We equip city police forces and fit each vehicle to one force's squares and promenades. They need an autonomous police patrol robot vehicle, shaped like a small car, that watches, records and lets people call for help.

1. Volume: 60 a year, in each force's own colours.
2. Size: at most 2.2 m long, 1.25 m wide and 1.5 m high, to pass our bollards. Mass: at most 300 kg, plus 30 kg of our equipment.
3. Driving: 10 km/h on level paving. It must climb ramps of 8 degrees, 20 m long, and park on them without power. It must turn round in a circle of 7.5 m.
4. Raised edges of 50 mm must be crossed at a crawl, also from standstill.
5. Eight hours of patrol on one charge. Our chargers give 58 V DC at 20 A, with a 12 V auxiliary supply.
6. It stops within 2 m from top speed. When creeping at 0.1 m/s among people it stops on touch, in either direction. Bystanders and a remote operator can both stop it.
7. Cameras on all four sides, blue and red warning lights, and a call point with a button and speech.
8. Our lidar needs a clear horizon. It is 105 mm across and 73 mm high, and its lowest 17 mm may be covered. It has a central 1/4-20 thread and two 4 mm dowel holes 88.9 mm apart.
9. It works outdoors in rain. The outer body takes a steady push of 250 N (IEC 62368-1), and the call button 150 N.
10. Battery and drive electronics come out without lifting the roof. A damaged body panel can be changed on its own.
11. Cost aim: EUR 30,000 a vehicle at works cost, and no more than EUR 60,000 for all body tooling.

---

## What a promenade asks of the chassis

I size the running gear for the limit of 330 kg with payload, or 3.24 kN. My mass estimate is 230 kg empty.

- **Ramp of 8 degrees:** 3,240 N × sin 8° × 0.23 m = 104 N m at the driven wheels. Rolling adds about 16, so 120 N m.
- **Speed:** on tyres 460 across, 10 km/h is 115 rpm.
- **Kerb shock:** three times a wheel's 810 N, so 2.4 kN.

## Steered wheels and one driven axle

| Choice | Taken | Weighed against | Why the other loses |
|---|---|---|---|
| Turning | steered front wheels | skid steering | Scrubbing four tyres takes 0.7 × 3,240 × 0.675 = 1,530 N m, or about 360 N m of wheel torque on each side |
| Drive | one motor, 25:1 axle with differential | two wheel motors | Each needs 60 N m without a gearbox, and its own controller and parking brake |
| Rear suspension | rigid axle on links | independent wheels | Needs jointed half shafts; the bought axle is complete |
| Body | formed plastic sheet | injection moulding | One roof-sized mould could use up the tooling budget |
| Body | formed plastic sheet | glass-fibre laminate | Hand lay-up on every panel of every vehicle |

The 1.2 kW motor gives 3.8 N m rated: × 25 × 0.94 = 90 N m, with 185 at peak. The ramp lies between the two, which suits 20 m but not a long hill. At 3,000 rpm the wheels turn at 120 rpm, or 10.4 km/h. A spring-applied brake of 12 N m on the motor holds 300 N m at the wheels, against 104 on the ramp.

The wheelbase is 1,350. The front wheels steer 35.5 degrees inside and 27 outside, which puts the turning centre about 2.27 m from the vehicle's centre line. The outer front corner then sweeps a circle of about 6.5 m.

I estimate 50 N m to turn both standing tyres. Through arms 125 long that is 400 N at the rack, and about 640 N at full lock, where the inner arm's lever shrinks. The worm motor and pinion give 650 N rated and 1,300 at peak.

## Springs under low arches

The tyres sit close under the wings, so travel is only 25 mm each way. In front, a lower wishbone 200 long carries the damper at half its length, under a shorter upper one. Springs of 61 N/mm become about 17 N/mm at the wheel; the rear has 14. Four trailing links and a Panhard rod locate the rear axle.

Each front hub turns on two 6204 bearings. The stub axle is weakest at its 20 diameter behind the inner bearing: 2.4 kN × 36 mm = 87 N m, or 111 MPa. A tyre that slides sideways adds 0.7 × 810 N × 230 mm = 130 N m. Together that is about 277 MPa, against 750 at yield for quenched and tempered 42CrMo4. Fatigue isn't shown: the shoulder is drawn sharp and needs a radius, then a sum with notch and nut preload.

## A frame that carries, and a skin that grows

Two main rails of 40 × 40 × 2 tube, 1,620 long, run above a floor frame for the battery. If the rails alone carried everything, each would see 1,620 N × 1.35 m / 8 = 273 N m. With the largest cross hole taken out of the section, that is about 103 MPa at rest, against 235. A kerb shock of three times would pass yield, so the floor frame has to share the load. Its share must be worked out before release, and the rails thickened if they still pass yield; then this is to be tested.

A cage of 25 × 25 × 1.5 tube carries the electronics tray, roof and turret. Its stays also back the soft side panels through three ribs on each side.

ABS moves with heat. Between its wing screws a side panel is 1,237 long, and 40 K changes that by about 4.5 mm. Shoulder screws in slots let it slide 3.5 each way.

## Sixty a year: materials and processes

| Pieces | Material | Process | What it asks of the shape |
|---|---|---|---|
| Frame, cage | S235 tube; wing stays S355 | sawn, welded, powder-coated | mostly square cuts, sleeves under screws |
| Wishbones, steering arms | S355, 9.53 | laser-cut, welded | flat, usable on both sides |
| Knuckles; hubs | S355; C45 | milled; turned | bearing seats finished to size |
| Stub axles | 42CrMo4 | turned | threads at both ends |
| Brake discs | stainless 420, 3 | laser-cut, hardened, ground | flat |
| Shells, hatches, valances | ABS, 3 to 4 | vacuum-formed, routed | draft, one wall |
| Nose and tail lenses, visor, turret cap | PC, 3 | vacuum-formed, routed | bonding laps |
| Mounts, wells, ledges, bezels | PA12 | powder printing | free curves, no tools |
| Flank ribs, 360 a year | ABS | injection moulding | draft of 1.5 degrees |
| Wheel houses | PP, 2 | cut, bent hot, welded | single curves |
| Control box, electronics tray | aluminium 5052, 2.28 | laser-cut, folded | open corners |

The cost aim decides the body. Twenty formed pieces and one small mould for the ribs leave about EUR 2,900 for each tool. Most other small fittings that follow the skin are printed, and so need no tools.

Axle, motor, rack, dampers, ball joints, calipers, brake actuator, battery, sensors and computers are bought.

## Seeing, talking and stopping

The lidar stands at the top, on a column from the metal sensor plate, so formed plastic doesn't set its level. Four cameras look out at 1,161 high. A stereo camera behind the visor looks 15 degrees down at the road ahead. The call point is on the right shoulder.

A stop brakes all four wheels at 3 m/s². From 2.89 m/s that takes 1.39 m, plus 0.29 m for a delay of 0.1 s. Two stop buttons at the back, a radio stop, the ultrasonic zones and the contact edges all feed one safety relay. After 1.2 s, with the vehicle at rest, it cuts both drives and drops the parking brake.

The contact edges lie across both ends, out to 540 each side. At 0.1 m/s, switching takes 2 mm, an assumed delay of 0.02 s another 2, and braking 1.7. The edges lead the wings by only 9 in front and 6 behind, so a delay of 0.1 s, as counted on above, would be too long here: 2 + 10 + 1.7 = 13.7 mm. Deeper edges must lead the wings, and yield, by more than that plus whatever the valance gives. Foam and a tube bar back the middle of each edge, 460 wide in front and 610 behind; farther out only the valance does.

## Power, wiring and water

The pack holds 48 V × 60 Ah = 2.88 kWh. Eight hours at an estimated mean of 280 W take 2.24. The charger's own 12 V closes the charge relay, so a pack that has cut off can still be charged.

The body sheds rain but is open below. Power electronics therefore sit in a sealed, vented box, the lamp board has a sealed hood, and the tray's other units are IP65. The box has 20 sockets, keyed so that no harmful swap is possible. Cables cross above the rear axle in clips. The rear brake hoses follow the main rails; the front ones hang in a bow to allow for steering. The turret's four cables pass through one roof grommet.

## Building and opening it

Frame, rear axle, steering and front corners come first. Belly pan, battery, cage, tray and control box follow, then wheel houses, roof, nose, tail and turret. Side panels, hatches and wheels close the vehicle.

A hatch comes off with two screws and opens onto the electronics tray. With the right hatch and side panel off, battery and control box slide out to the right. The nose comes off with four screws.

## Check against the brief

| Target | Verdict |
|---|---|
| 60 a year, in each force's colours | colours met: the ABS panels are painted; the processes above are chosen for 60 |
| Size | met: 1,947 × 1,104 × 1,354 of 2,200 × 1,250 × 1,500 |
| 300 kg, plus 30 | to be tested: estimated at 230 kg empty |
| 10 km/h | to be tested on loaded tyres: 10.4 worked out, but only 10.0 if they squash by 8 mm, which is a guess |
| Ramp, climbing and parking | met: 120 of 185 N m peak; brake 300 against 104 |
| Circle of 7.5 m | met: about 6.5 |
| 50 mm edge | missed from standstill: 296 N m needed, 185 available; with a run-up, to be tested |
| Eight hours; charger | to be tested: 2.24 of 2.88 kWh on an estimated draw; charger matched |
| Stop within 2 m | to be tested: 1.7 worked out on the level; down 8° the slope takes 1.4 of the 3 m/s², and 2 m is passed, so speed must be held lower there |
| Stop on touch; stops for people and operator | to be tested at a delay of 0.02 s: 5.7 mm worked out; missed at 0.1 s: 13.7 against 9 and 6; buttons and radio fitted |
| Cameras, lights, call point | met in layout: four cameras, four blue and two red strobes, button, speaker and microphone; coverage to be tested |
| Lidar | met: nothing stands higher than its covered foot of 17 mm; the 1/4-20 screw and dowels 88.9 apart are drawn |
| Rain; 250 N and 150 N | to be tested; the hatch sill is estimated to move 2 to 4 mm |
| Battery, electronics, panels | met for battery and electronics; missed for valances, glazing and turret cap, which are bonded to larger panels and changed with them; they must sit in an elastic bead that can be cut, like a car's windscreen, with laps to be worked out for it |
| Cost | not costed: parts, labour and 21 tools must be priced before release; formed panels, plain tube and a complete bought axle serve it |

**Reversing** I don't accept as it is: nothing looks for a drop behind the vehicle, so it could go down steps onto someone. A second stereo camera must watch the ground behind the tail, and reversing must be slow enough to stop within its view. The model that follows has none of the changes I ask for, and mustn't be released without them.

**Question to the buyer:** is a run-up at 50 mm edges enough? From standstill the rear tyres need a friction of 296 / 0.23 / 1,620 = 0.8, and I count on 0.7, so unless the buyer accepts a run-up, the front wheels must get hub motors before release. With the edge 38.5° round the tyre and both axles pulling alike, each needs 1,620 × tan (38.5° / 2) × 0.23 = 130 N m; the one motor's 185 can't feed both, and shafts would run into the front dampers.

These weak spots stay open:

- **Edges taken fast:** above about 5 km/h a high edge bottoms the dampers, and near top speed it is estimated to bring the main rails close to yield. The controller must slow it for such edges.
- **Rear tyre clearance:** about 2 mm is estimated when one damper is bottomed while the other wheel hangs. The arch must give more room, worked out with tolerances.
- **Belly pan:** it shares its screws with the battery and side panels, and needs a prop while the battery is out. It must get screws of its own.

design.py (build123d, millimetres) builds the pieces and their assembly, and ends with product, the parts list, where each made piece names the folder of its shop programs. Part 1 of 6:

FILE: design.py
import math
from bisect import bisect
from collections import defaultdict
from contextlib import contextmanager
from functools import cache
from itertools import accumulate

from build123d import *

# X runs forward from midway between the axles, Y to the left, Z up from the floor.

# ---------------------------------------------------------------- main sizes
AXLE_X, AXLE_Z, WHEEL_Y = 675, 230, 490
TYRE_D, TYRE_W, RIM_D, COVER_D, COVER_Y = 460, 86, 305, 385, 547  # tyre 3.00-12
SIDES = {"right": -1, "left": 1}

# ---------------------------------------------------------------- lines of the body
WALL, LENS_T, SEAM, BOND, FORM_TOLERANCE = 4, 3, 2, 0.18, 0.08
SEAL_T, SEAL_SQUEEZE, TURRET_GAP = 3, 1.5, 1  # the hatch's foam as fitted; the turret drains under its rim
SEAM_FOAM, JOGGLE = 3, 30  # free height of the foam in a seam; length over which the visor steps back behind the nose
ROOF_Z, TURRET_Z, PAD_Z = 1100, 1272, 1298
# Waterlines: z, tail x, nose x, half width, squareness of the plan at the tail and at the nose.
CABIN = [
    (20, -860, 860, 452, 12, 9), (110, -885, 900, 476, 12, 9), (178, -900, 936, 498, 12, 9), (196, -902, 942, 498, 12, 9),
    (212, -903, 943, 474, 12, 9), (250, -904, 940, 478, 12, 9), (340, -890, 916, 494, 11, 10), (440, -868, 864, 502, 10, 11),
    (540, -832, 806, 496, 10, 8.5), (650, -762, 744, 482, 11, 6.3), (715, -706, 712, 471, 12, 5.6), (742, -678, 698, 466, 12, 5.4),
    (768, -720, 682, 462, 13, 5.3), (784, -720, 673, 460, 13, 5.2), (860, -716, 630, 449, 13, 4.7), (900, -708, 616, 441, 13, 4.4),
    (950, -658, 613, 429, 12, 4), (990, -610, 610, 413, 10.5, 3.6), (1010, -586, 606, 401, 9, 3.4), (1032, -556, 570, 383, 8, 3.4), (1062, -508, 514, 350, 7, 3.5),
    (1090, -446, 440, 302, 6, 3.7), (ROOF_Z, -318, 340, 264, 4.4, 4.4)]
CABIN_ROUND = (3.8, 2.3)  # how flat tail and nose are across
# Wings: degrees up from the vehicle's end, radius of the crest about the axle, width inboard of the crest.
FRONT_WING = [(-90, 285, 200), (-25, 298, 200), (0, 308, 195), (25, 303, 190), (50, 311, 180), (75, 349, 180), (100, 374, 190), (125, 360, 200), (150, 320, 200), (180, 288, 200), (215, 275, 200), (270, 270, 200)]
REAR_WING = [(-90, 250, 200), (-25, 262, 200), (0, 274, 200), (25, 288, 180), (50, 334, 160), (72, 350, 160), (100, 368, 170), (125, 354, 190), (150, 316, 200), (180, 286, 200), (215, 275, 200), (270, 270, 200)]
WING_ROOT, WING_CREST_Y, WING_Y, WING_FULL, WING_BLEND = 190, 430, 568, 2.1, 80
LIP_Y, LIP_BLEND, LIP_DRAFT = 554, 12, 5
TURRET = [
    (ROOF_Z, -276, 324, 252, 4, 4), (1135, -273, 321, 249, 4, 4), (1190, -269, 305, 240, 4, 3.6), (1222, -266, 287, 226, 4, 3.3),
    (1238, -236, 272, 184, 3.6, 3.6), (1241, -165, 268, 150, 3.4, 5), (1260, -124, 247, 135, 3.4, 5), (1268, -102, 232, 124, 3.4, 5), (TURRET_Z, -86, 206, 100, 3.4, 4.5)]
SCOOP_Y, SCOOP_END, SCOOP_DRAFT, BREATHER_AT = 231, 105, 3, (-128, 1192)
TURRET_ROUND = (3.2, 2.8)

# ---------------------------------------------------------------- seams and windows, as runs of points from corner to corner
BELT_Z, SILL_Z, BUMPER_Z, VALANCE_Z, LAP = 780, 108, 218, 150, 10  # the belt seam also crosses the pillar behind the visor
NOSE_RAKE, NOSE_FOOT = 33, (610, 472)
NOSE_HEAD = (NOSE_FOOT[0] - (BELT_Z - NOSE_FOOT[1]) * math.tan(math.radians(NOSE_RAKE)), BELT_Z)
TAIL_RAKE, TAIL_FOOT = 29, (-772, 452)
TAIL_HEAD = (TAIL_FOOT[0] + (BELT_Z - TAIL_FOOT[1]) * math.tan(math.radians(TAIL_RAKE)), BELT_Z)
# Side view (x, z)
BROW = [TAIL_HEAD, (-556, 826), (-507, 874), (-446, 914), (-368, 935), (-259, 940), (-121, 928), (31, 906), (182, 875), (300, 840), (368, 813), NOSE_HEAD]
FRONT_ARCH = [(446, 80), (416, 192), (425, 291), (471, 384), (540, 443), NOSE_FOOT, (703, 480), (797, 461), (881, 402), (930, 320), (940, 230), (922, 120)]
REAR_ARCH = [(-458, 80), (-424, 200), (-436, 312), (-486, 396), (-562, 446), (-665, 467), TAIL_FOOT, (-850, 408), (-901, 335), (-917, 245), (-896, 120)]
FLANK = [BROW, [NOSE_HEAD, NOSE_FOOT], [NOSE_FOOT, (480, 88)], [(480, 88), (410, 92), (330, SILL_Z)], [(330, SILL_Z), (-340, SILL_Z)], [(-340, SILL_Z), (-420, 92), (-490, 88)], [(-490, 88), TAIL_FOOT], [TAIL_FOOT, TAIL_HEAD]]
HATCH = [[(-584, 765), (-544, 818), (-491, 871), (-433, 904), (-361, 920), (-260, 922), (-121, 910), (31, 887), (182, 856), (300, 821), (352, 798), (372, 758), (361, 688), (335, 602), (304, 561), (250, 545), (122, 540), (-39, 537), (-195, 544), (-298, 571), (-392, 622), (-485, 689), (-584, 765)]]
VISOR_BROW = [(381, 1012), (720, 910)]
VISOR = [[(120, 958), (137, 1005), (163, 1052)], [(163, 1052), (274, 1038), VISOR_BROW[0]], VISOR_BROW, [VISOR_BROW[1], (760, 734)], [(760, 734), (530, 734)],
         [(530, 734), (503, 745), (484, 771), (452, 824), (419, 860), (375, 881), (305, 907), (212, 935), (120, 958)]]
BAND = [[(285, 870), (326, 946)], [(326, 946), (345, 963), (375, 966)], [(375, 966), (740, 876)], [(740, 876), (740, 1090)], [(740, 1090), (80, 1090)], [(80, 1090), (80, 870)], [(80, 870), (285, 870)]]
SHOULDER_LAMP = [[(-438, 1046), (-480, 1034), (-537, 1003), (-594, 962), (-638, 917)], [(-638, 917), (-566, 908)], [(-566, 908), (-508, 943), (-446, 982)], [(-446, 982), (-436, 1010), (-438, 1046)]]
# End view (y, z)
HEADLAMP = [(154, 436), (360, 456), (372, 512), (404, 558), (370, 564), (332, 516), (216, 490)]
TAIL_LAMP = [(170, 606), (350, 594), (366, 648), (230, 648)]
# Plan (x, y)
REAR_WINDOW = [(-566, -245), (-566, 245), (-668, 285), (-668, -285)]
# Seen along the cap's pull
CAP_TILT = 35
CAP = [[(-214, 0), (-208, 80), (-180, 132), (-86, 162), (48, 160), (110, 160), (160, 160), (222, 146), (243, 112), (256, 0)]]

# ---------------------------------------------------------------- fittings on the skin
WING_SCREWS, HATCH_SCREWS = {"front": (540, 512), "rear": (-697, 512)}, {"front": (310, 773), "rear": (-370, 855)}
WING_STAY_Y, HATCH_STAY_Y, WELL_HOLE, WELL_BORE, WELL_FLANGE, WELL_FLOOR = 485, 425, 21, 18, 46, 7
WELL_CUP, WELL_WALL, WELL_SLOT, SHOULDER = (30, 24), 2.5, (15, 10), (8, 10)  # a panel slides 3.5 each way on its ISO 7379 shoulder screws
DISH, DISH_RIM, DISH_BEVEL, DISH_RUN = 9, 8, 24, (-260, 300)  # the hatch's sunk field: depth at the front, land and bevel round it, and the x between which it deepens
BROW_TRIM = [(-640, 765), (270, 765), (330, 930), (330, 1000), (-640, 1000)]  # where the black border over the hatch is a strip of its own
STATION_FOOT = 944  # lower edge of the call station's carrier
# The rebate round a hatch, in lengths that fit the printer (x, z); the upper ones are bonded to the upper shell, the others to the side panel
LEDGES = {
    "rear upper": [(-290, 762), (-290, 1000), (-575, 1000), (-575, 800), (-596, 762)],
    "middle upper": [(35, 740), (35, STATION_FOOT - 1), (-172, STATION_FOOT - 1), (-200, 1000), (-290, 1000), (-290, 740)],
    "front upper": [(310, 740), (362, 815), (362, 1000), (35, 1000), (35, 740)],
    "front": [(260, 480), (382, 480), (382, 720), (440, 720), (440, 815), (362, 815), (310, 740), (260, 740)],
    "front lower": [(-55, 480), (260, 480), (260, 740), (-55, 740)],
    "lower": [(-375, 480), (-55, 480), (-55, 740), (-375, 740)],
    "rear lower": [(-605, 480), (-375, 480), (-375, 762), (-605, 762)]}
LEDGE_DEPTH, LEDGE_REACH, LEDGE_JOINT, HOOK_AT, HOOK, HOOK_BITE, HOOK_PLAY = 12, 36, 0.6, (-40, 565), (120, 56, 7), 17, 0.4
# Three ribs behind each side panel hang on stays from the cage, the middle one across the ledges' joint; 250 N on the hatch's sill moves it 2 to 4 mm
RIB_X, RIB_Z, RIB, RIB_DRAFT = (-250, -55, 200), (300, 499, 532, 624), (46, 3.5, 8), 1.5  # foot, ends of the ledge's seat, top; width, wall, corner
FLANK_STAY_Y, RIB_Y, RIB_FOOT_Y, RIB_SETBACK, RIB_CUP = 440, 430, 472, 26, (24, 19)  # the rib's walls straddle its stay, and its head lies behind the hatch's hook
PILLAR_Z, PILLAR_SPLAY, PILLAR_STAY, BUFFER = 625, 17, 284, (20, 18, 16)  # stays whose rubber buffers back the panel ahead of and behind the hatch; a buffer's diameter, height and stud
BELT_FLANGE, BELT_SCREWS = (-640, 320, 26), (-655, 140)  # inner x, length and height of the flanges that join roof and tail; x and y of their screws
BRACKET_PAD, BRACKET_H, BRACKET_PROP = (50, 95), 18, (455, 80)  # the pad's span from its wing stay; the prop's inner y and height
BRACKET = [(-14, 415), (14, 415), (BRACKET_PAD[1], 445), (BRACKET_PAD[1], 570), (BRACKET_PAD[0], 570), (BRACKET_PAD[0], 470), (24, 449), (-14, 449)]  # plan, towards the vehicle's end
WASHER, BEARING_WASHER, AXLE_WASHER = (6.4, 17, 3), (17, 28, 2.5), (17, 40, 6)  # DIN 7349, ISO 7092, DIN 7349
PANEL_HOLE = 22  # IEC 60947-5-1 panel hole
FLANK_SONAR, HATCH_SONAR, END_SONAR = (398, 702), (-450, 707), {1: (224, 608), -1: (200, 480)}
SONAR_HEAD, SONAR_L, SONAR_HOLE = 27, 24, 30.5
EDGE_Z, EDGE_Y, EDGE_PROUD, EDGE_LEAD = (192, 214), 540, 10, (-120, 209)  # contact edges on the valances, out past the tyres' tracks
BUMPER_TUBE, BUMPER_BAR_Z = (20, 2, 40), 195  # diameter, wall and bend radius of the bars behind the edges; their height
BUMPER_BARS = {1: (790, 895, 270), -1: (760, 880, 345)}  # x of a bar's roots on the main rails, x of its face run, y of its legs
STOP_AT, SERVICE_AT = (210, 830), (230, 390)
BUTTON_AT, PLATE_AT, PLATE_SIZE, INTERCOM_AT, INTERCOM_SIZE = (-111, -309), (-43, -312), (198, 74), (-68, 998), (44, 62)
PERF_D, PERF_PITCH, PERF_ROWS, PERF_FIELDS, PERF_PANEL, PERF_AT = 4.5, 9, 10, ((-82, 7), (28, 9)), (196, 90), (-59, 996)
PERF_T, PERF_BLIND, SPEAKER_AT, SPEAKER_D, MIKE_AT, MIKE_D = 7, 2, (59.5, -4.5), 54, (-55, 22.5), 10
PERF_PLAY = 1  # of the printed grille in its pocket
GRILLE_D, GRILLE_PITCH, GRILLE_COUNT, GRILLE_Z = 4, (10, 9), (26, 9), 296
ANTENNA_X, ANTENNA_CAP_D, ANTENNA_D, CAP_BEAD = {"front": 424, "rear": -400}, 120, 60, 0.6
CHANNEL, CHANNEL_Y, CHANNEL_RUN = 13, (70, 140), (-78, -10, 150)  # the roof's channel round each cap: depth, foot and top of its banks; start, deepest place and end, outward of the cap's middle
STRIP, STROBE, CORNER_STROBE = (120, 20, 900), (118, 16, 2500), (84, 14, 220)  # length, width, arch of the lens
BAND_LAMPS, SHOULDER_LAMPS = (229, 981, (96, 0, -30), 35), (-523, 981, (84, 0, 52), 27)  # x, z, way, pitch of the two rows
VISOR_PANE, VISOR_PANE_Z = (450, 84), 800
STEREO, STEREO_PITCH, STEREO_TILT, STEREO_ARM, STEREO_RISE, STEREO_PLATE = (30, 170, 32), 80, 15, 245, 64, (104, 96)  # close behind the pane, it sees the road from 0.5 m ahead
CAMERA_X, CAMERA_Z, CAMERA_BODY, CAMERA_LENS, CAMERA_NOSE, CAMERA_EARS, BEZEL, BEZEL_T = -33, 1161, 42, 24, 44, 56, (94, 100), 16
LIDAR_X, LIDAR_D, LIDAR_TOP, LIDAR_SUNK, PAD_BOSS_D, PAD_PCD = 92, 105, 1354, 17, 72, 56
DOWEL_D, DOWEL_L, DOWEL_PITCH = 4, 8, 88.9  # under the lidar
ROOF_SCREWS, ROOF_HOLE, ROOF_HOLE_D = [(x, y) for x in (-160, 100) for y in (-170, 170)], (-120, 0), 40
COVER_T, COVER_FLAT, COVER_DEEP = 3, 135, 12

# ---------------------------------------------------------------- chassis, all
TUBE, TUBE_WALL, LIGHT, LIGHT_WALL, STAY_WALL = 40, 2, 25, 1.5, 3
PLATE, THIN_PLATE, CLEVIS_T, PAN_T, BELLY_T, ALU_T, DISC_STOCK, DECK_T = 9.53, 6.35, 3.04, 1.9, 1.21, 2.28, 3.42, 4.76  # stock gauges
DISC_T = 3  # the brake disc as ground on both faces
RAIL_X, RAIL_Y, LOW_Z, RAIL_Z, TOP_Z, SILL_Y = 810, 170, 140, 380, 420, 420
FLOOR_REAR, FLOOR_FRONT, PRONG_END, MOUNT_PITCH = -280, 330, 775, 140
FLOOR_X, FLOOR_L = (FLOOR_REAR + FLOOR_FRONT) / 2, FLOOR_FRONT - FLOOR_REAR - TUBE
CORNER_PITCH = 450  # of the sill rail's outer screws
# Blocks that hold a side panel's lower edge: their ends and their two screws along x
SILL_MOUNTS = {"sill": ((FLOOR_X - MOUNT_PITCH / 2 - 15, FLOOR_X + MOUNT_PITCH / 2 + 15), (FLOOR_X - MOUNT_PITCH / 2, FLOOR_X + MOUNT_PITCH / 2)),
               "rear corner": ((-385, FLOOR_X - CORNER_PITCH / 2 + 12), (FLOOR_REAR, FLOOR_X - CORNER_PITCH / 2)),
               "front corner": ((FLOOR_X + CORNER_PITCH / 2 - 15, 390), (FLOOR_X + CORNER_PITCH / 2, FLOOR_FRONT))}
CAGE_X = (HATCH_SCREWS["rear"][0] + LIGHT, HATCH_SCREWS["front"][0] - LIGHT)
PLUG_HEAD, RUBBER_H, LIMITER_HOLE, SHELF_Z = 2, 20, 12, 600
FRAME_TOP, CAGE_TOP = RAIL_Z + TUBE / 2, ROOF_Z - WALL - RUBBER_H
CLEVIS_GAP, CLEVIS_W, CLEVIS_EYE, BALL_W = 30.5, 36, 28, 30  # the bolt draws the cheeks onto the ball
PIVOT_Y, KINGPIN_Y, ARM_RISE, PIVOT_L, PIVOT_D, SPINDLE_D, BUSH_D, BUSH_FLANGE = 215, 415, 80, 170, 28, 16, 20, 1.9
ARM_L, DAMPER_ON_ARM, FRONT_TOWER_Y, REAR_TOWER_Y = KINGPIN_Y - PIVOT_Y, 100, 250, 350
CASTER, KINGPIN_LEAN = 5, 34  # degrees back, and the upper ball's offset inboard: trail 20, inclination 12 degrees, scrub radius 43
JOINT_BALL, JOINT_CUP, JOINT_NECK, JOINT_STUD, JOINT_FLANGE, JOINT_BOLTS = 28, 44, 20, 22, 8, (40, 48)  # bolt-on ball joint; its bolts' pitch and distance from the ball
STEER_ARM, ACKERMANN, RACK_TRAVEL, RACK_HALF, RACK_D, RACK_DROP, PINION_R, BUMP = 125, 32, 60, 100, 26, 20, 12, 25
LOCK, LOCK_LIFT = (35.5, -27), (1.9, -0.4)  # of the inner and the outer wheel: steering angle, and the wishbone's angle that goes with it
RACK_END, RACK_BLOCK, RACK_COLLAR_D, RACK_TUBE_D, GAITER_FOLDS = 213, 196, 32, 42, 6
BULKHEAD_HOLES = [(y, z) for y in (-75, 75) for z in (-28, 28)]
LINK_Y, LINK_Z, PANHARD_Z, AXLE_PAD, PAD_PITCH, POST_Z = 280, (180, 300), 318, 40, 44, (130, 336)
POST_X = -AXLE_X + AXLE_PAD + TUBE / 2
ROD_NECK, SPRING_D, SPRING_END, BUMP_STOP = 25, 52, 32, (12, 28, 48)
MOTOR_OFFSET, MOTOR_D, MOTOR_L, CASE_HALF, AXLE_RATIO = 120, 130, 180, 55, 25
# Along a wheel's axis, from the tyre's middle outward
CARRIER_FACE, HUB_BACK, DISC_FACE, HUB_FACE, HUB_END, NUT_FACE, THREAD_END = -55, -44, -41, 15, 31, 13, 37
HUB_D, FLANGE_D, FLANGE_T, SPIGOT_D, PILOT_D, WHEEL_PCD, DISC_D, DISC_PCD = 80, 124, 12, 60, 54, 100, 180, 66  # PCD 4 x 100
GROOVE, GROOVE_D, BEARING, BEARING_Z, SHAFT_D, KEY = (22, 26), 58.6, (20, 47, 14), (-36, -1), 22, (6, 40)  # bearing 6204-2RS C3, DIN 6885 key
WHEEL_BOLT, BOLT_CONE, BOLT_HEAD = (12, 1.5, 22), (13, 22, 60), (17, 12)  # thread, pitch, length; the cone's diameters and angle; across flats, height
RIM_T, BOSS_RISE, BOSS_D, BOSS_HOLE, CONE_Z = 4, 3, (24, 34), 14, HUB_FACE + 2  # the rim's pressed bolt seats, and where a bolt's cone begins
CONE_H = (BOLT_CONE[1] - BOLT_CONE[0]) / 2 / math.tan(math.radians(BOLT_CONE[2] / 2))
KEY_DEPTHS, MOTOR_KEY, PINION_KEY, MOTOR_SHAFT, PINION_SHAFT = {5: (3, 2.3), 6: (3.5, 2.8)}, (6, 22), (5, 25), 19, 14  # DIN 6885: depths in shaft and hub
CALIPER_HOLES = [(46, -32), (46, 32)]
BATTERY, BATTERY_PITCH, BOX, BOX_HOLES, TRAY = (520, 290, 180), 360, (460, 520, 150), (490, 2 * RAIL_Y), (560, 600, 20)
TRAY_X, TRAY_Z, DECK_Z = sum(CAGE_X) / 2, SHELF_Z + LIGHT / 2 + RUBBER_H, CAMERA_Z + CAMERA_BODY / 2
GLAND_Z, LID_H, LID_GAP, LID_SCREW_IN, LUG, UNIT_EAR = 105, 24, 3.2, 20, (25, 3), (16, 3)
# Through the control box's rear (-1) and front (1) wall: y, and the piece that sits in the hole
GLANDS = {-1: {-224: "Isolator socket", -190: "Edge socket", -152: "Zone socket", -120: "Plus socket", -80: "Isolator socket", -40: "Minus socket", 0: "Stop loop socket", 40: "Charge line socket",
               86: "Motor socket", 132: "Parking brake socket", 190: "Pilot socket", 224: "Encoder socket"},
          1: {-120: "Edge socket", -80: "Brake supply socket", -40: "Brake stop socket", 0: "Steering motor socket", 40: "Steering encoder socket", 80: "Bus socket", 120: "Bus socket", 170: "Breather", 224: "Tray supply socket"}}
# Panel thread, length of the plug, angle of its key. A plug fits only its own socket; the three pairs (the isolator's poles, the edges, one CAN bus) may be swapped without harm
WALL_SOCKETS = {"Motor socket": (32, 56, 0), "Plus socket": (20, 30, 0), "Minus socket": (20, 30, 60), "Isolator socket": (20, 30, 120), "Charge line socket": (20, 30, 180), "Tray supply socket": (20, 30, 240),
                "Steering motor socket": (20, 30, 300), "Brake supply socket": (16, 30, 0), "Parking brake socket": (16, 30, 30), "Pilot socket": (16, 30, 60), "Stop loop socket": (16, 30, 90),
                "Brake stop socket": (16, 30, 120), "Edge socket": (16, 30, 150), "Zone socket": (16, 30, 180), "Encoder socket": (16, 30, 210), "Steering encoder socket": (16, 30, 240), "Bus socket": (16, 30, 270)}
GLAND_D, SOCKET_NUTS = {"Breather": 20, **{name: size[0] for name, size in WALL_SOCKETS.items()}}, {16: 19, 20: 23, 32: 36}  # the nuts across flats
# Bought electrics: length, width, height, and x, y on the box's floor or on the tray
BOX_UNITS = {"Traction controller": (120, 180, 55, -90, 120), "Contactor": (70, 70, 55, -60, -70), "Main fuse": (90, 40, 35, 20, -220), "Safety relay": (98, 40, 60, -110, -215),
             "Branch fuses": (90, 40, 35, 20, -130), "Steering driver": (80, 110, 35, 120, -60), "Vehicle controller": (80, 110, 35, 120, 65), "Converter": (150, 80, 40, 85, 175),
             "Charge relay": (90, 40, 45, -120, -145)}
TRAY_UNITS = {"Computer": (200, 170, 65, 0, 205), "Recorder": (160, 130, 45, -185, 60), "Router": (110, 80, 35, -200, 245), "Ethernet switch": (140, 90, 35, -10, 50),
              "Inertial unit": (60, 60, 30, 115, 0), "Amplifier": (100, 70, 35, 30, -230), "Fuse block": (60, 130, 35, 200, -60), "Sonar hub": (60, 130, 30, -220, -90),
              "Radio stop": (90, 60, 35, 170, -240)}
BOARD, BOARD_HOLES, BOARD_AT, STANDOFF, FAN, FAN_PITCH, FANS = (120, 80, 1.6), (110, 70), (-190, -235), 10, 80, 71.5, [(-60, -100), (60, -100)]
HOOD, HOOD_WALL, HOOD_EAR, HOOD_PITCH, HOOD_ENTRY, HOOD_GAP, GUARD_T = (134, 94, 54), 5, 10, 148, 8, 2, 2  # over the board
CLIP_RISE, HOSE_RISE = 25, 16  # how far cables and hoses stand off the frame
BOARD_PLUGS = {**{name: (x, 26) for name, x in (("supply", -38), ("control", 0), ("call button", 38))},
               **{name: (17 * k - 42.5, -26) for k, name in enumerate(("tail lamps", "strips", "blue strobes", "red strobes", "fans", "headlamps"))}}
TWIN_PLUGS, PLUG_L, SPLITTER_PITCH = ("tail lamps", "strips", "fans", "headlamps"), 30, 14  # outlets that feed both sides through a splitter
HOOD_INLETS, SUPPLY_ENTRY = ("supply", "control"), 12  # these two have sockets of their own, the supply an M12
ROOF_CABLES = {-10: 5, 10: 5, -3: 3, 3: 3}  # y and diameter in the roof's grommet


# ================================================================ the skin
def faired(rows):
    """A fair curve guided by the rows, as a function of their first column."""
    for _ in range(6):
        rows = [rows[0], *(tuple(u + (v - u) * t for u, v in zip(a, b)) for a, b in zip(rows, rows[1:]) for t in (0.25, 0.75)), rows[-1]]
    keys = [r[0] for r in rows]

    def at(key):
        k = min(max(bisect(keys, key), 1), len(keys) - 1)
        t = (key - keys[k - 1]) / (keys[k] - keys[k - 1])
        return [u + (v - u) * t for u, v in zip(rows[k - 1][1:], rows[k][1:])]
    return at


cabin_lines, turret_lines, front_crest, rear_crest = map(faired, (CABIN, TURRET, FRONT_WING, REAR_WING))


def blend(a, b, radius):
    """The nearer of two surfaces, with a fillet between them."""
    return min(a, b) - max(radius - abs(a - b), 0) ** 3 / (6 * radius ** 2)


def off_waterline(x, y, line, across):
    tail, nose, half, *square = line
    reach, p, q = (nose, square[1], across[1]) if x > 0 else (tail, square[0], across[0])
    u, v = max(x / reach, 1e-6), max(abs(y) / half, 1e-6)
    level = u ** p + v ** q
    return level * math.log(level) / math.hypot(p * u ** (p - 1) / reach, q * v ** (q - 1) / half)


def eased(value, start, end):
    """Rises smoothly from 0 at the start to 1 at the end."""
    t = min(max((value - start) / (end - start), 0), 1)
    return t * t * (3 - 2 * t)


def cabin(x, y, z):
    return max(off_waterline(x, y, cabin_lines(min(z, ROOF_Z)), CABIN_ROUND), z - ROOF_Z)


def roof_channel(x, y):
    out, (start, deepest, end) = abs(x) - abs(ANTENNA_X["front" if x > 0 else "rear"]), CHANNEL_RUN
    return CHANNEL * eased(abs(y), *CHANNEL_Y[::-1]) * eased(out, start, deepest) * eased(out, end, deepest)


def roof(x, y, z):
    """The cabin, with a shallow channel ahead of the turret and behind it."""
    return cabin(x, y, z + roof_channel(x, y))


def visor_skin(x, y, z):
    """The cabin, stepped back below the belt to leave room for the nose's seal."""
    return cabin(x, y, z) + (SEAM + BOND) * eased(z, BELT_Z + JOGGLE, BELT_Z)


def body(x, y, z):
    """How far a point lies outside the body: the cabin, blended into the four wings, with a flat lip at the arches."""
    along, up, out = abs(x) - AXLE_X, z - AXLE_Z, abs(y) - WING_CREST_Y
    crest, inboard = (front_crest if x > 0 else rear_crest)((math.degrees(math.atan2(up, along)) + 90) % 360 - 90)
    u = max(math.hypot(along, up) - WING_ROOT, 0) / (crest - WING_ROOT)
    v = out / (WING_Y - WING_CREST_Y) if out > 0 else -out / inboard
    wing = ((u ** WING_FULL + v ** WING_FULL) ** (1 / WING_FULL) - 1) * (crest - WING_ROOT)
    lip = LIP_Y - min(math.hypot(along, up) - TYRE_D / 2, 200) * math.tan(math.radians(LIP_DRAFT))
    return -blend(-blend(cabin(x, y, z), wing, WING_BLEND), lip - abs(y), LIP_BLEND)


@cache
def hatch_edge():
    edge = Edge.make_spline([Vector(p) for p in HATCH[0]])
    return [(*tuple(edge @ t)[:2], *tuple(edge % t)[:2]) for t in steps(0, 1, 600)]


@cache
def dish(x, z):
    u, v, du, dv = min(hatch_edge(), key=lambda p: math.hypot(x - p[0], z - p[1]))
    return DISH * eased((x - u) * dv - (z - v) * du, DISH_RIM, DISH_RIM + DISH_BEVEL) * eased(x, *DISH_RUN)


def hatch_skin(x, y, z):
    """The body, sunk behind a bevel inside the hatch's edge."""
    return body(x, y, z) + dish(x, z)


def turret(x, y, z):
    """The turret, with a flat scoop in each side."""
    scoop = abs(y) - SCOOP_Y + (z - ROOF_Z) * math.tan(math.radians(SCOOP_DRAFT)) - max(x - SCOOP_END, 0) ** 2 / 600
    return max(-blend(-off_waterline(x, y, turret_lines(min(z, TURRET_Z)), TURRET_ROUND), -scoop, 5), z - TURRET_Z)


def meet(form, start, way, reach=1200):
    """Where a line from inside the form comes out of it."""
    (x, y, z), (a, b, c), near, far = start, Vector(way).normalized(), 0, reach
    for _ in range(22):
        t = (near + far) / 2
        near, far = (t, far) if form(x + a * t, y + b * t, z + c * t) <= 0 else (near, t)
    return Vector(x + a * t, y + b * t, z + c * t)


def normal(form, p):
    x, y, z, e = *p, 0.05
    return Vector(form(x + e, y, z) - form(x - e, y, z), form(x, y + e, z) - form(x, y - e, z), form(x, y, z + e) - form(x, y, z - e)).normalized()


def spread(curve, start, end, count, keen=45):
    """Parameters that space points evenly along a curve, and closer where it turns."""
    steps = [start + (end - start) * k / (4 * count) for k in range(4 * count + 1)]
    points = [curve(t) for t in steps]
    chords = [b - a for a, b in zip(points, points[1:])]
    turns = [0, *((b.normalized() - a.normalized()).length for a, b in zip(chords, chords[1:]))]
    for _ in range(40):
        turns = [(a + b + c) / 3 for a, b, c in zip(turns[:1] + turns, turns, turns[1:] + turns[-1:])]
    run = [0, *accumulate(c.length + keen * t for c, t in zip(chords, turns))]
    marks = [(min(bisect(run, s := run[-1] * k / count), 4 * count), s) for k in range(count + 1)]
    return [steps[k - 1] + (steps[k] - steps[k - 1]) * (s - run[k - 1]) / (run[k] - run[k - 1]) for k, s in marks]


def both_sides(half):
    """A section of (point, normal) from its left half, which starts on the centre line."""
    return [tuple(Vector(v.X, -v.Y, v.Z) for v in spot) for spot in half[:0:-1]] + half


def flattened(section, across):
    """The section with its wall kept in the plane square to 'across'."""
    return [(p, (m := n - across * n.dot(across)) / m.dot(n)) for p, n in section]


@cache
def waterlines(form, low, high, count, around, first=0, last=180):
    """Level sections of a form, from the heading 'first' round to 'last' on both sides."""
    level = lambda z: lambda a: meet(form, (0, 0, z), (math.cos(math.radians(a)), math.sin(math.radians(a)), 0))
    guide, sections = 160 if last == 180 else first, []
    for z in spread(lambda z: level(z)(guide), low, high - 0.1, count, 20):
        sections.append(both_sides([(p := level(z)(a), normal(form, p)) for a in spread(level(z), first, last, around)]))
    up = Vector(0, 0, 1)
    top = [(Vector(p.X, p.Y, high), up) for p, _ in sections[-1]] if last == 180 else flattened(sections[-1], up)
    return [flattened(sections[0], up), *sections[1:-1], top]


@cache
def fan(form, x, z, first, last, count, across, spread_to):
    """Sections of a form on planes that fan out about a cross axis through (x, z)."""
    ray = lambda a: lambda b: meet(form, (x, 0, z), (math.cos(math.radians(a)), math.tan(math.radians(b)), math.sin(math.radians(a))))
    sections = [both_sides([(p := ray(a)(b), normal(form, p)) for b in spread(ray(a), 0, spread_to, across)]) for a in spread(lambda a: ray(a)(30), first, last, count)]
    square = lambda a: Vector(-math.sin(math.radians(a)), 0, math.cos(math.radians(a)))
    return [flattened(sections[0], square(first)), *sections[1:-1], flattened(sections[-1], square(last))]


def stations(form, plane, along, up):
    """Parallel sections of a form, seen square to a plane that lies inside it."""
    sections = [[(p := meet(form, plane.from_local_coords((u, v)), plane.z_dir), normal(form, p)) for v in up] for u in along]
    return [flattened(sections[0], plane.x_dir), *sections[1:-1], flattened(sections[-1], plane.x_dir)]


def steps(first, last, count):
    return [first + (last - first) * k / count for k in range(count + 1)]


def curve(section, depth):
    """The section's curve at a depth under the skin, in lengths of about a dozen points."""
    points = [p - n * depth for p, n in section]
    closed = (points[0] - points[-1]).length < 0.01
    spline = Edge.make_spline(points[:-1] if closed else points, periodic=closed, parameters=list(range(len(points)))).geom_adaptor()
    marks = [round(k) for k in steps(0, len(points) - 1, max(1, len(points) // 12))]
    return [Edge.make_spline(points[a:b + 1], [Vector(spline.DN(k, 1)) for k in (a, b)], parameters=list(range(b - a + 1)), scale=False) for a, b in zip(marks, marks[1:])]


def layer(sections, outer, inner):
    """The wall between two depths under the skin."""
    pairs = [(curve(s, outer), curve(s, inner)) for s in sections]
    return Solid.make_loft([Wire([*a, Edge.make_line(a[-1] @ 1, b[-1] @ 1), *b[::-1], Edge.make_line(b[0] @ 0, a[0] @ 0)]) for a, b in pairs])


def core(sections, depth):
    """All that lies inside closed waterlines, from a depth under the skin."""
    return Solid.make_loft([Wire(curve(s, depth)) for s in sections])


def sculpted(part):
    """The finished piece, its lofted faces carrying the bodywork's form tolerance."""
    for face in part.faces().filter_by(GeomType.BSPLINE):
        face.wrapped.TShape().Tolerance(FORM_TOLERANCE)
    return part.part


def hood(sections):
    """The wall under closed waterlines, open below."""
    outer, inner = (core(sections, depth).faces().sort_by(Axis.Z) for depth in (0, WALL))
    return Solid(Shell([*outer[1:], *inner[1:], Face(outer[0].outer_wire(), [inner[0].outer_wire()])])).fix()


def seat(form, start, way, along=(1, 0, 0)):
    """The plane that touches the skin where a line comes out of it."""
    p = meet(form, start, way)
    n = normal(form, p)
    return Plane(p, x_dir=Vector(along) - n * n.dot(Vector(along)), z_dir=n)


def patch(form, plane, length, width, under=25, fine=1):
    """Sections of the skin round a seat."""
    return stations(form, plane.offset(-under), steps(-length / 2, length / 2, fine * max(6, round(length / 14))), steps(-width / 2, width / 2, fine * max(6, round(width / 12))))


def figure(runs, radius=0, grow=0):
    """A face from runs of points or from corners, with its corners rounded, grown all round."""
    if not isinstance(runs[0], list):
        runs = [[a, b] for a, b in zip(runs, runs[1:] + runs[:1])]
    edges = [Edge.make_line(*run) if len(run) == 2 else Edge.make_spline([Vector(p) for p in run]) for run in runs]
    face = Face(Wire(edges if len(edges) > 1 else [edges[0].trim(0, 0.5), edges[0].trim(0.5, 1)]))
    if radius:
        face = face.fillet_2d(radius, [v for v in face.vertices() if any((Vector(v) - b @ 0).length < 0.01 and (a % 1).get_angle(b % 0) > 25 for a, b in zip(edges[-1:] + edges, edges))])
    return Face(face.outer_wire().offset_2d(grow)) if grow else face


def prism(face, plane, near, far):
    return Solid.extrude(plane.offset(near) * face, plane.z_dir * (far - near))


def crosswise(face, side=0):
    """A side-view figure carried across the whole body, or through one side of it."""
    return prism(face, Plane.XZ, *((-side * 200, -side * 700) if side else (-700, 700)))


def arch(points):
    return figure([points, [points[-1], points[0]]])


def mirrored(points, side):
    return [(side * u, v) for u, v in points]


def roof_lines():
    rim, *lines, top = waterlines(cabin, BELT_Z, ROOF_Z, 36, 66)
    return [rim, *([(q := p - (0, 0, roof_channel(p.X, p.Y)), normal(roof, q)) for p, _ in line] for line in lines), top]


def nose_lines():
    return fan(body, 400, 200, -13, 92, 54, 40, 76)


def tail_lines():
    return fan(body, -200, 720, 221, 162, 60, 36, 53)


def visor_lines():
    return waterlines(visor_skin, 690, 1082, 44, 30, 0, 84)


def valance_lines(end):
    return waterlines(body, VALANCE_Z - 40, BUMPER_Z + 50, 12, 36, *((0, 33) if end > 0 else (180, 146)))


@cache
def flank_lines(side):
    heights = [50, 80, 110, 135, 155, 170, 182, 192, 201, 210, 220, 233, 250, *range(272, 704, 24), *range(704, 776, 12), *range(776, 990, 24)]
    reach = lambda z: (TAIL_FOOT[0] - 32 - blend(TAIL_FOOT[1] - z, 60, 150) * math.tan(math.radians(TAIL_RAKE)), 770 - z / 4)
    sections = [[(p := meet(body, (x, 0, z), (0, side, 0)), normal(body, p)) for x in steps(*reach(z), 72)] for z in heights]
    return [flattened(sections[0], Vector(0, 0, 1)), *sections[1:-1], flattened(sections[-1], Vector(0, 0, 1))]


@cache
def hatch_lines(side):
    """Their points lie closest at the front, where the bevel runs upright."""
    along = [400 - 380 * t - 635 * t * t for t in steps(1, 0, 60)]
    sections = [[(p := meet(hatch_skin, (x, 0, z), (0, side, 0)), normal(hatch_skin, p)) for x in along] for z in steps(510, 950, 48)]
    return [flattened(sections[0], Vector(0, 0, 1)), *sections[1:-1], flattened(sections[-1], Vector(0, 0, 1))]


def turret_waterlines():
    return waterlines(turret, ROOF_Z + TURRET_GAP, TURRET_Z, 30, 54)


def cap_lines():
    return fan(turret, 40, 1040, 5, 145, 72, 48, 48)


# ================================================================ seats and holes in the skin
BELOW, ABOVE = (Align.CENTER, Align.CENTER, Align.MAX), (Align.CENTER, Align.CENTER, Align.MIN)
CAP_PLANE = Plane((0, 0, ROOF_Z)).rotated((0, CAP_TILT, 0))


def on_flank(at, side, along=(1, 0, 0), form=body):
    return seat(form, (at[0], 0, at[1]), (0, side, 0), along)


def on_end(at, end, side=1):
    return seat(body, (end * 500, side * at[0], at[1]), (end, 0, 0), (0, 1, 0))


def on_roof(at):
    return seat(roof, (*at, 900), (0, 0, 1))


def level_with(form, plane, u, v):
    """The plane, moved to where the skin lies at its point (u, v)."""
    return Plane(meet(form, plane.from_local_coords((u, v, -40)), plane.z_dir), plane.x_dir, plane.z_dir)


def lamp_seats(lamps, side):
    plane = on_flank(lamps[:2], side, lamps[2])
    return [level_with(body, plane, 0, k * lamps[3] / 2) for k in (-1, 1)]


def strobe_seats(side):
    """Blue and red on the cap's side, blue on its front corner."""
    row = on_flank((45, 1255), side, form=turret)
    return [level_with(turret, row, -63, 0), level_with(turret, row, 63, 0), seat(turret, (0, side * 126, 1190), (1, 0, 0), (-0.55, 0, 1))]


def perforations():
    """The holes of the call station's two fields, from the intercom's middle."""
    return [(first + i * PERF_PITCH, (j - (PERF_ROWS - 1) / 2) * PERF_PITCH) for first, count in PERF_FIELDS for i in range(count) for j in range(PERF_ROWS)]


def grille():
    """The middles (y, z) of the nose's holes."""
    return [(p.position.X, GRILLE_Z + p.position.Y) for p in GridLocations(*GRILLE_PITCH, *GRILLE_COUNT).local_locations]


def well_mouth(at, side):
    return Plane(on_flank(at, side).origin, z_dir=(0, side, 0))


def sonar_seat(end, side):
    """Level and straight along the vehicle, just deep enough for the sensor's head to lie inside the sloping skin."""
    y, z = END_SONAR[end]
    rim = [abs(on_end((y + p.position.X, z + p.position.Y), end).origin.X) for p in PolarLocations(SONAR_HEAD / 2, 12).local_locations]
    return Plane((end * (round(min(rim)) - 3), side * y, z), x_dir=(0, 1, 0), z_dir=(end, 0, 0))


def sonar_hole(end, side):
    return Pos(side * END_SONAR[end][0], END_SONAR[end][1]) * Face(Wire.make_circle(SONAR_HOLE / 2))


def camera_seats():
    """Right, left, rear and front, each with its x level."""
    views = [(CAMERA_X, (0, -1, 0)), (CAMERA_X, (0, 1, 0)), (0, (-1, 0, 0)), (0, (1, 0, 0))]
    return [Plane(meet(turret, (x, 0, CAMERA_Z), way), x_dir=(-way[1], way[0], 0), z_dir=way) for x, way in views]


def drilled(panel, side=0):
    """A panel's round holes: seat, diameter, depth."""
    through = 20
    return {
        "upper shell": lambda: [*((p, PANEL_HOLE, through) for p in (on_roof(BUTTON_AT), on_end(STOP_AT, -1, -1), on_end(STOP_AT, -1, 1))), *((Plane((*p, ROOF_Z)), LIMITER_HOLE, through) for p in ROOF_SCREWS)],
        "valance": lambda: [(on_end(EDGE_LEAD, side), 6, through)],
        "tail": lambda: [(on_end(SERVICE_AT, -1, s), PANEL_HOLE, through) for s in (-1, 1)],
        "side panel": lambda: [(on_flank(FLANK_SONAR, side), PANEL_HOLE, through), *((well_mouth(at, side), WELL_HOLE, through) for at in WING_SCREWS.values())],
        "hatch": lambda: [(on_flank(HATCH_SONAR, side), PANEL_HOLE, through), *((well_mouth(at, side), WELL_HOLE, through) for at in HATCH_SCREWS.values())],
        "turret housing": lambda: [*((p, CAMERA_LENS + 1, through) for p in camera_seats()[:3]), (on_flank(BREATHER_AT, -1, form=turret), 5, through)],
        "turret cap": lambda: [(camera_seats()[3], CAMERA_LENS + 1, through)],
    }[panel]()


def drills(panel, side=0):
    return [Solid.make_cylinder(d / 2, depth + 0.7 * d, plane.offset(-depth)) for plane, d, depth in drilled(panel, side)]


def rounded(length, width, radius, at=(0, 0)):
    with BuildSketch(mode=Mode.PRIVATE) as sketch:
        with Locations(at):
            SlotOverall(length, width) if radius >= width / 2 else RectangleRounded(length, width, radius)
    return sketch.sketch_local.face()


def lamp_slot(plane, size):
    return prism(rounded(size[0] + 0.2, size[1] + 0.2, size[1]), plane, -22, 12)


def endwise(face, end):
    return prism(face, Plane.YZ, end * 560, end * 1050)


def cap_figure(grow=0):
    half = CAP[0]
    return figure([[*((u, -v) for u, v in half[4:0:-1]), *half[:5]], [*half[4:], *((u, -v) for u, v in half[-2:3:-1])]], 0, grow)


def make_upper_shell():
    with BuildPart() as part:
        add(hood(roof_lines()))
        add(crosswise(figure(VISOR, 6)), mode=Mode.SUBTRACT)
        add(crosswise(figure(FLANK, 0, SEAM)), mode=Mode.SUBTRACT)
        add([*(crosswise(figure(SHOULDER_LAMP, 9), side) for side in (-1, 1)),
             prism(figure(REAR_WINDOW, 15), Plane.XY, 880, ROOF_Z),
             crosswise(rounded(*PERF_PANEL, 6, PERF_AT), -1),
             *(Solid.make_cylinder(ANTENNA_CAP_D / 2 + 1.5, 100, Plane((x, 0, 1020))) for x in ANTENNA_X.values()),
             Solid.make_cylinder(ROOF_HOLE_D / 2, 40, Plane((*ROOF_HOLE, ROOF_Z - 20))),
             *drills("upper shell")], mode=Mode.SUBTRACT)
    return sculpted(part)


def end_figure(head, foot, top, end):
    """Side view of nose or tail: all that lies beyond the raked seam."""
    x = lambda z: foot[0] + (head[0] - foot[0]) * (z - foot[1]) / (head[1] - foot[1]) + end * 1.2 * SEAM
    return figure([(x(top), top), (x(400), 400), (end * 800, BUMPER_Z), (end * 1100, BUMPER_Z), (end * 1100, top)])


def arch_cut(end, side):
    return prism(arch(FRONT_ARCH if end > 0 else REAR_ARCH), Plane.XZ, -side * WING_CREST_Y, -side * 700)


def make_nose():
    with BuildPart() as part:
        add(layer(nose_lines(), 0, WALL))
        add(crosswise((end_figure(NOSE_HEAD, NOSE_FOOT, BELT_Z - SEAM, 1) - figure(VISOR, 6)).face()), mode=Mode.INTERSECT)
        add([arch_cut(1, side) for side in (-1, 1)], mode=Mode.SUBTRACT)
        add([*(endwise(figure(mirrored(HEADLAMP, side), 5), 1) for side in (-1, 1)), *(endwise(sonar_hole(1, side), 1) for side in (-1, 1))], mode=Mode.SUBTRACT)
        add([endwise(Location((*at, 0), 45) * Face(Wire.make_circle(GRILLE_D / 2)), 1) for at in grille()], mode=Mode.SUBTRACT)
    return sculpted(part)


def make_tail():
    with BuildPart() as part:
        add(layer(tail_lines(), 0, WALL))
        add(crosswise(end_figure(TAIL_HEAD, TAIL_FOOT, BELT_Z - SEAM, -1)), mode=Mode.INTERSECT)
        add([arch_cut(-1, side) for side in (-1, 1)], mode=Mode.SUBTRACT)
        add([*(endwise(figure(mirrored(TAIL_LAMP, side), 5), -1) for side in (-1, 1)), *(endwise(sonar_hole(-1, side), -1) for side in (-1, 1)), *drills("tail")], mode=Mode.SUBTRACT)
    return sculpted(part)


def flank_figure():
    """The side panel, open above the hatch."""
    return (figure(FLANK) - arch(FRONT_ARCH) - arch(REAR_ARCH) - figure(HATCH, 5, SEAM) - figure(BROW_TRIM)).face()


@cache
def side_panel():
    with BuildPart() as part:
        add(layer(flank_lines(-1), 0, WALL))
        add(crosswise(flank_figure()), mode=Mode.INTERSECT)
        add(drills("side panel", -1), mode=Mode.SUBTRACT)
    return sculpted(part)


@cache
def hatch():
    with BuildPart() as part:
        add(layer(hatch_lines(-1), 0, WALL))
        add(crosswise(figure(HATCH, 5)), mode=Mode.INTERSECT)
        add(drills("hatch", -1), mode=Mode.SUBTRACT)
    return sculpted(part)


@cache
def hatch_seal():
    """Stuck to the back of the hatch, and drawn at its free height; it closes on the ledges all round."""
    with BuildPart() as part:
        add(layer(flank_lines(-1), WALL, WALL + SEAL_T + SEAL_SQUEEZE))
        add(crosswise((figure(HATCH, 5, -1) - figure(HATCH, 12, 1 - LAP)).face()), mode=Mode.INTERSECT)
    return sculpted(part)


@cache
def brow_trim():
    """The black border over the hatch: stuck on the upper ledges, close against the roof's edge."""
    with BuildPart() as part:
        add(layer(flank_lines(-1), 0, GLAZED[0]))
        add(crosswise(((figure(FLANK, 0, SEAM - 0.3) & figure(BROW_TRIM, 0, -1)).face() - figure(HATCH, 5, SEAM)).face()), mode=Mode.INTERSECT)
    return sculpted(part)


@cache
def belt_seal(end):
    """Foam on the top edge of the tail, or of the nose's right pillar, drawn at its free height."""
    x, foot = ((NOSE_HEAD[0] + 6, VISOR[-1][2][0] - 8) if end > 0 else (-800, TAIL_HEAD[0] - 6)), BELT_Z - SEAM
    with BuildPart() as part:
        add(layer(nose_lines() if end > 0 else tail_lines(), 0.5, WALL + 0.5))
        add(crosswise(figure([(x[0], foot), (x[1], foot), (x[1], foot + SEAM_FOAM), (x[0], foot + SEAM_FOAM)]), -1 if end > 0 else 0), mode=Mode.INTERSECT)
    return sculpted(part)


def other_hand(shape):
    with BuildPart() as part:
        add(shape)
        mirror(about=Plane.XZ, mode=Mode.REPLACE)
    return sculpted(part)


def make_right_side_panel():
    return side_panel()


def make_left_side_panel():
    return other_hand(side_panel())


def make_right_hatch():
    return hatch()


def make_left_hatch():
    return other_hand(hatch())


def make_right_hatch_seal():
    return hatch_seal()


def make_left_hatch_seal():
    return other_hand(hatch_seal())


def make_right_brow_trim():
    return brow_trim()


def make_left_brow_trim():
    return other_hand(brow_trim())


def make_right_pillar_seal():
    return belt_seal(1)


def make_left_pillar_seal():
    return other_hand(belt_seal(1))


def make_tail_seal():
    return belt_seal(-1)


GLAZED = (WALL + BOND, WALL + BOND + LENS_T)  # depths of what is bonded behind a panel
PANE = (GLAZED[1] + BOND, GLAZED[1] + BOND + LENS_T)

def valance(end):
    with BuildPart() as part:
        add(layer(valance_lines(end), *GLAZED))
        strip = figure([(end * 800, VALANCE_Z), (end * 1100, VALANCE_Z), (end * 1100, BUMPER_Z + 2 * LAP), (end * 800, BUMPER_Z + 2 * LAP)])
        add(crosswise(strip), mode=Mode.INTERSECT)
        add([*(arch_cut(end, side) for side in (-1, 1)), *drills("valance", end)], mode=Mode.SUBTRACT)
    return sculpted(part)


def make_front_valance():
    return valance(1)


def make_rear_valance():
    return valance(-1)


def contact_edge(end):
    """A black switching strip from arch to arch, the first thing to touch what stands in the way at creeping speed."""
    with BuildPart() as part:
        add(layer(valance_lines(end), -EDGE_PROUD, GLAZED[0]))
        add(endwise(figure([(-EDGE_Y, EDGE_Z[0]), (EDGE_Y, EDGE_Z[0]), (EDGE_Y, EDGE_Z[1]), (-EDGE_Y, EDGE_Z[1])], 6), end), mode=Mode.INTERSECT)
        add([arch_cut(end, side) for side in (-1, 1)], mode=Mode.SUBTRACT)
    return sculpted(part)


def make_front_contact_edge():
    return contact_edge(1)


def make_rear_contact_edge():
    return contact_edge(-1)


def bumper_pad(end):
    """Stiff foam, bonded behind a valance; it passes a push on the contact edge to the bumper bar."""
    (d, _, radius), (_, x, y) = BUMPER_TUBE, BUMPER_BARS[end]
    lining = lambda *p: body(*p) + GLAZED[1]
    face = [tuple(meet(lining, (end * AXLE_X, v, BUMPER_BAR_Z), (end, 0, 0)))[:2] for v in steps(radius - y, y - radius, 12)]
    with BuildPart() as part:
        add(prism(figure([*face, (end * (x + d / 2), y - radius), (end * (x + d / 2), radius - y)][::end]), Plane.XY, 0, d))
    return part.part


def make_front_bumper_pad():
    return bumper_pad(1)


def make_rear_bumper_pad():
    return bumper_pad(-1)


def make_visor():
    with BuildPart() as part:
        add(layer(visor_lines(), *GLAZED))
        add(crosswise((figure(VISOR, 6, LAP) - figure(BAND, 0, 1.5)).face()), mode=Mode.INTERSECT)
        add(endwise(rounded(*VISOR_PANE, VISOR_PANE[1], (0, VISOR_PANE_Z)), 1), mode=Mode.SUBTRACT)
    return sculpted(part)


def make_visor_pane():
    with BuildPart() as part:
        add(layer(visor_lines(), *PANE))
        add(endwise(rounded(VISOR_PANE[0] + 2 * LAP, VISOR_PANE[1] + 2 * LAP, VISOR_PANE[1], (0, VISOR_PANE_Z)), 1), mode=Mode.INTERSECT)
    return sculpted(part)


def make_visor_seal():
    """Stuck on the visor's lower rim, and drawn at its free height; the nose closes on it."""
    rim = (figure(VISOR, 6, LAP - 1) - figure(VISOR, 6, 1)).face() & rounded(400, 100, 2, (600, BELT_Z - SEAM - 50))
    with BuildPart() as part:
        add(layer(visor_lines(), GLAZED[0] - SEAM_FOAM, GLAZED[0]))
        add(crosswise(rim.face()), mode=Mode.INTERSECT)
    return sculpted(part)


def make_visor_tape():
    """Closes the seam between visor and band from behind."""
    seam = (figure(BAND, 0, LAP) & figure(VISOR, 6)).face() - figure(BAND, 0, -LAP)
    with BuildPart() as part:
        add(layer(visor_lines(), PANE[0], PANE[0] + 1))
        add(crosswise(seam.faces().sort_by(SortBy.AREA)[-1]), mode=Mode.INTERSECT)
    return sculpted(part)


def make_visor_band():
    with BuildPart() as part:
        add(layer(visor_lines(), *GLAZED))
        add(crosswise((figure(VISOR, 6, LAP) & figure(BAND)).face()), mode=Mode.INTERSECT)
        add([lamp_slot(plane, STRIP) for side in (-1, 1) for plane in lamp_seats(BAND_LAMPS, side)], mode=Mode.SUBTRACT)
    return sculpted(part)


@cache
def end_lens(end):
    corners = HEADLAMP if end > 0 else TAIL_LAMP
    with BuildPart() as part:
        add(layer(nose_lines() if end > 0 else tail_lines(), *GLAZED))
        add(endwise(figure(mirrored(corners, -1), 4, LAP), end), mode=Mode.INTERSECT)
    return sculpted(part)


def make_right_headlamp_lens():
    return end_lens(1)


def make_left_headlamp_lens():
    return other_hand(end_lens(1))


def make_right_tail_lens():
    return end_lens(-1)


def make_left_tail_lens():
    return other_hand(end_lens(-1))


def rear_window_lines():
    return waterlines(cabin, 880, 1062, 14, 22, 180, 136)


def make_rear_window():
    with BuildPart() as part:
        add(layer(rear_window_lines(), *GLAZED))
        add(prism(figure(REAR_WINDOW, 15, LAP), Plane.XY, 860, ROOF_Z), mode=Mode.INTERSECT)
    return sculpted(part)


@cache
def shoulder_lamp_panel():
    plane = on_flank(SHOULDER_LAMPS[:2], -1, SHOULDER_LAMPS[2])
    lines, inside = patch(body, plane, 330, 170, 90), lambda *p: body(*p) + WALL
    opening = [[tuple(plane.to_local_coords(on_flank(at, -1, form=inside).origin))[:2] for at in run] for run in SHOULDER_LAMP]
    with BuildPart() as part:  # painted nylon round the lamp bars' own lenses
        add(layer(lines, 0, GLAZED[1]))
        add(prism(figure(opening, 9, 8), plane, -60, 10), mode=Mode.INTERSECT)
        add(layer(lines, -3, GLAZED[0]) - crosswise(figure(SHOULDER_LAMP, 9, -0.6), -1), mode=Mode.SUBTRACT)  # leaves the bonding flange
        add([lamp_slot(plane, STRIP) for plane in lamp_seats(SHOULDER_LAMPS, -1)], mode=Mode.SUBTRACT)
    return sculpted(part)


def make_right_shoulder_lens():
    return shoulder_lamp_panel()


def make_left_shoulder_lens():
    return other_hand(shoulder_lamp_panel())


def antenna_seat(end):
    return Plane((ANTENNA_X[end], 0, round(on_roof((ANTENNA_X[end], 0)).origin.Z) - 16))


def antenna_cap(end):
    lines, floor = patch(roof, on_roof((ANTENNA_X[end], 0)), 150, 160), antenna_seat(end)
    disc = lambda d, under: Solid.make_cylinder(d / 2, 100, floor.offset(-under))
    with BuildPart() as part:
        add(layer(lines, -1.5, GLAZED[1]))
        add(disc(ANTENNA_CAP_D + 18, 40), mode=Mode.INTERSECT)
        add(layer(lines, -4, GLAZED[0]) - disc(ANTENNA_CAP_D, 40), mode=Mode.SUBTRACT)
        bank = prism(rounded(40, 140, 2, (-math.copysign(ANTENNA_CAP_D / 2 + 19, ANTENNA_X[end]), 0)), floor, -40, 60) - disc(ANTENNA_CAP_D + 1, 40)
        add(layer(lines, -4, GLAZED[0] + CAP_BEAD) & bank, mode=Mode.SUBTRACT)  # room for a thicker bead where the roof climbs to the turret
        add(disc(ANTENNA_D, 0) & layer(lines, WALL, 40))  # level pad for the antenna
    return sculpted(part)


def make_front_antenna_cap():
    return antenna_cap("front")


def make_rear_antenna_cap():
    return antenna_cap("rear")


def make_call_plate():
    plane = on_roof(PLATE_AT)
    with BuildPart() as part:
        add(layer(patch(body, plane, PLATE_SIZE[0] + 12, PLATE_SIZE[1] + 8), -BOND - 1.2, -BOND))
        add(prism(rounded(*PLATE_SIZE, 8), plane, -20, 10), mode=Mode.INTERSECT)
        with Locations(on_roof(BUTTON_AT)):
            Cylinder(PANEL_HEADS["Call button"] / 2 + 1.5, 20, mode=Mode.SUBTRACT)
    return sculpted(part)


def make_call_station_grille():
    plane = on_flank(INTERCOM_AT, -1)
    with BuildPart() as part:
        add(layer(patch(body, plane, 250, 150, 40), 0, PERF_T))
        add(crosswise(rounded(PERF_PANEL[0] - PERF_PLAY, PERF_PANEL[1] - PERF_PLAY, 6 - PERF_PLAY / 2, PERF_AT), -1), mode=Mode.INTERSECT)
        add(crosswise(rounded(*INTERCOM_SIZE, 6, INTERCOM_AT), -1), mode=Mode.SUBTRACT)
        through = [at for at in perforations() if at == MIKE_AT or math.dist(at, SPEAKER_AT) < (SPEAKER_D - PERF_D) / 2]
        with Locations(plane), Locations(through):
            Cylinder(PERF_D / 2, 40, mode=Mode.SUBTRACT)
        with Locations([level_with(body, plane, *at) for at in perforations() if at not in through]):
            Cylinder(PERF_D / 2, 2 * PERF_BLIND, mode=Mode.SUBTRACT)
    return sculpted(part)


def make_call_station_carrier():
    """Bonded behind the perforated fields; its black frame stands out through the shell."""
    plane = on_flank(INTERCOM_AT, -1)
    lines, frame = patch(body, plane, 250, 150, 40), rounded(INTERCOM_SIZE[0] - 1, INTERCOM_SIZE[1] - 1, 5.5, INTERCOM_AT)
    with BuildPart() as part:
        add(prism(rounded(220, 128, 12, (9, 0)), plane, -30, 3))
        split(bisect_by=Plane.XY.offset(STATION_FOOT))
        add(layer(lines, PERF_T + 8, 40), mode=Mode.SUBTRACT)
        add(layer(lines, -14, -2), mode=Mode.SUBTRACT)
        add(layer(lines, -20, GLAZED[0]) - crosswise(frame, -1), mode=Mode.SUBTRACT)
        add(layer(lines, -20, PERF_T + BOND) & crosswise((rounded(*PERF_PANEL, 6, PERF_AT) - frame).face(), -1), mode=Mode.SUBTRACT)
        add(prism(rounded(30.2, 54.2, 4), plane, -20, 10), mode=Mode.SUBTRACT)
        for at, d in ((SPEAKER_AT, SPEAKER_D), (MIKE_AT, MIKE_D)):
            with Locations(plane.location * Pos(*at)):
                Cylinder(d / 2 + 0.1, 40, mode=Mode.SUBTRACT)
    return sculpted(part)


@cache
def screw_well(at, floor, form=body, fine=1):
    """A cup behind a panel's hole, centred in it by a spigot. Its slotted floor lies on a stay, and slides as the panel grows."""
    lines, axis = patch(form, on_flank(at, -1), 84, 84, fine=fine), Plane.XZ.shift_origin((at[0], 0, at[1])).offset(floor)
    with BuildPart() as part:
        add(prism(rounded(*WELL_CUP, WELL_CUP[1]), axis, 0, 80))
        add(prism(rounded(*(size - 2 * WELL_WALL for size in WELL_CUP), WELL_CUP[1]), axis, WELL_FLOOR, 90), mode=Mode.SUBTRACT)
        add(layer(lines, -1, WALL + 1.5), mode=Mode.SUBTRACT)
        add(part.solids().sort_by(Axis.Y)[-1], mode=Mode.REPLACE)
        add(layer(lines, *GLAZED) & Solid.make_cylinder(WELL_FLANGE / 2, 100, axis.offset(-20)))
        add(layer(lines, 1, WALL + 1) & Solid.make_cylinder(WELL_HOLE / 2 - 0.25, 100, axis))
        add(prism(rounded(*WELL_SLOT, WELL_SLOT[1]), axis, -1, WELL_FLOOR + 1), mode=Mode.SUBTRACT)
        with Locations(axis.offset(WELL_FLOOR + 1)):
            Cylinder(WELL_BORE / 2, 90, align=ABOVE, mode=Mode.SUBTRACT)
    return sculpted(part)


def make_right_front_wing_well():
    return screw_well(WING_SCREWS["front"], WING_STAY_Y)


def make_left_front_wing_well():
    return other_hand(make_right_front_wing_well())


def make_right_rear_wing_well():
    return screw_well(WING_SCREWS["rear"], WING_STAY_Y)


def make_left_rear_wing_well():
    return other_hand(make_right_rear_wing_well())


def make_right_front_hatch_well():
    return screw_well(HATCH_SCREWS["front"], HATCH_STAY_Y, form=hatch_skin, fine=3)


def make_left_front_hatch_well():
    return other_hand(make_right_front_hatch_well())


def make_right_rear_hatch_well():
    return screw_well(HATCH_SCREWS["rear"], HATCH_STAY_Y)


def make_left_rear_hatch_well():
    return other_hand(make_right_rear_hatch_well())
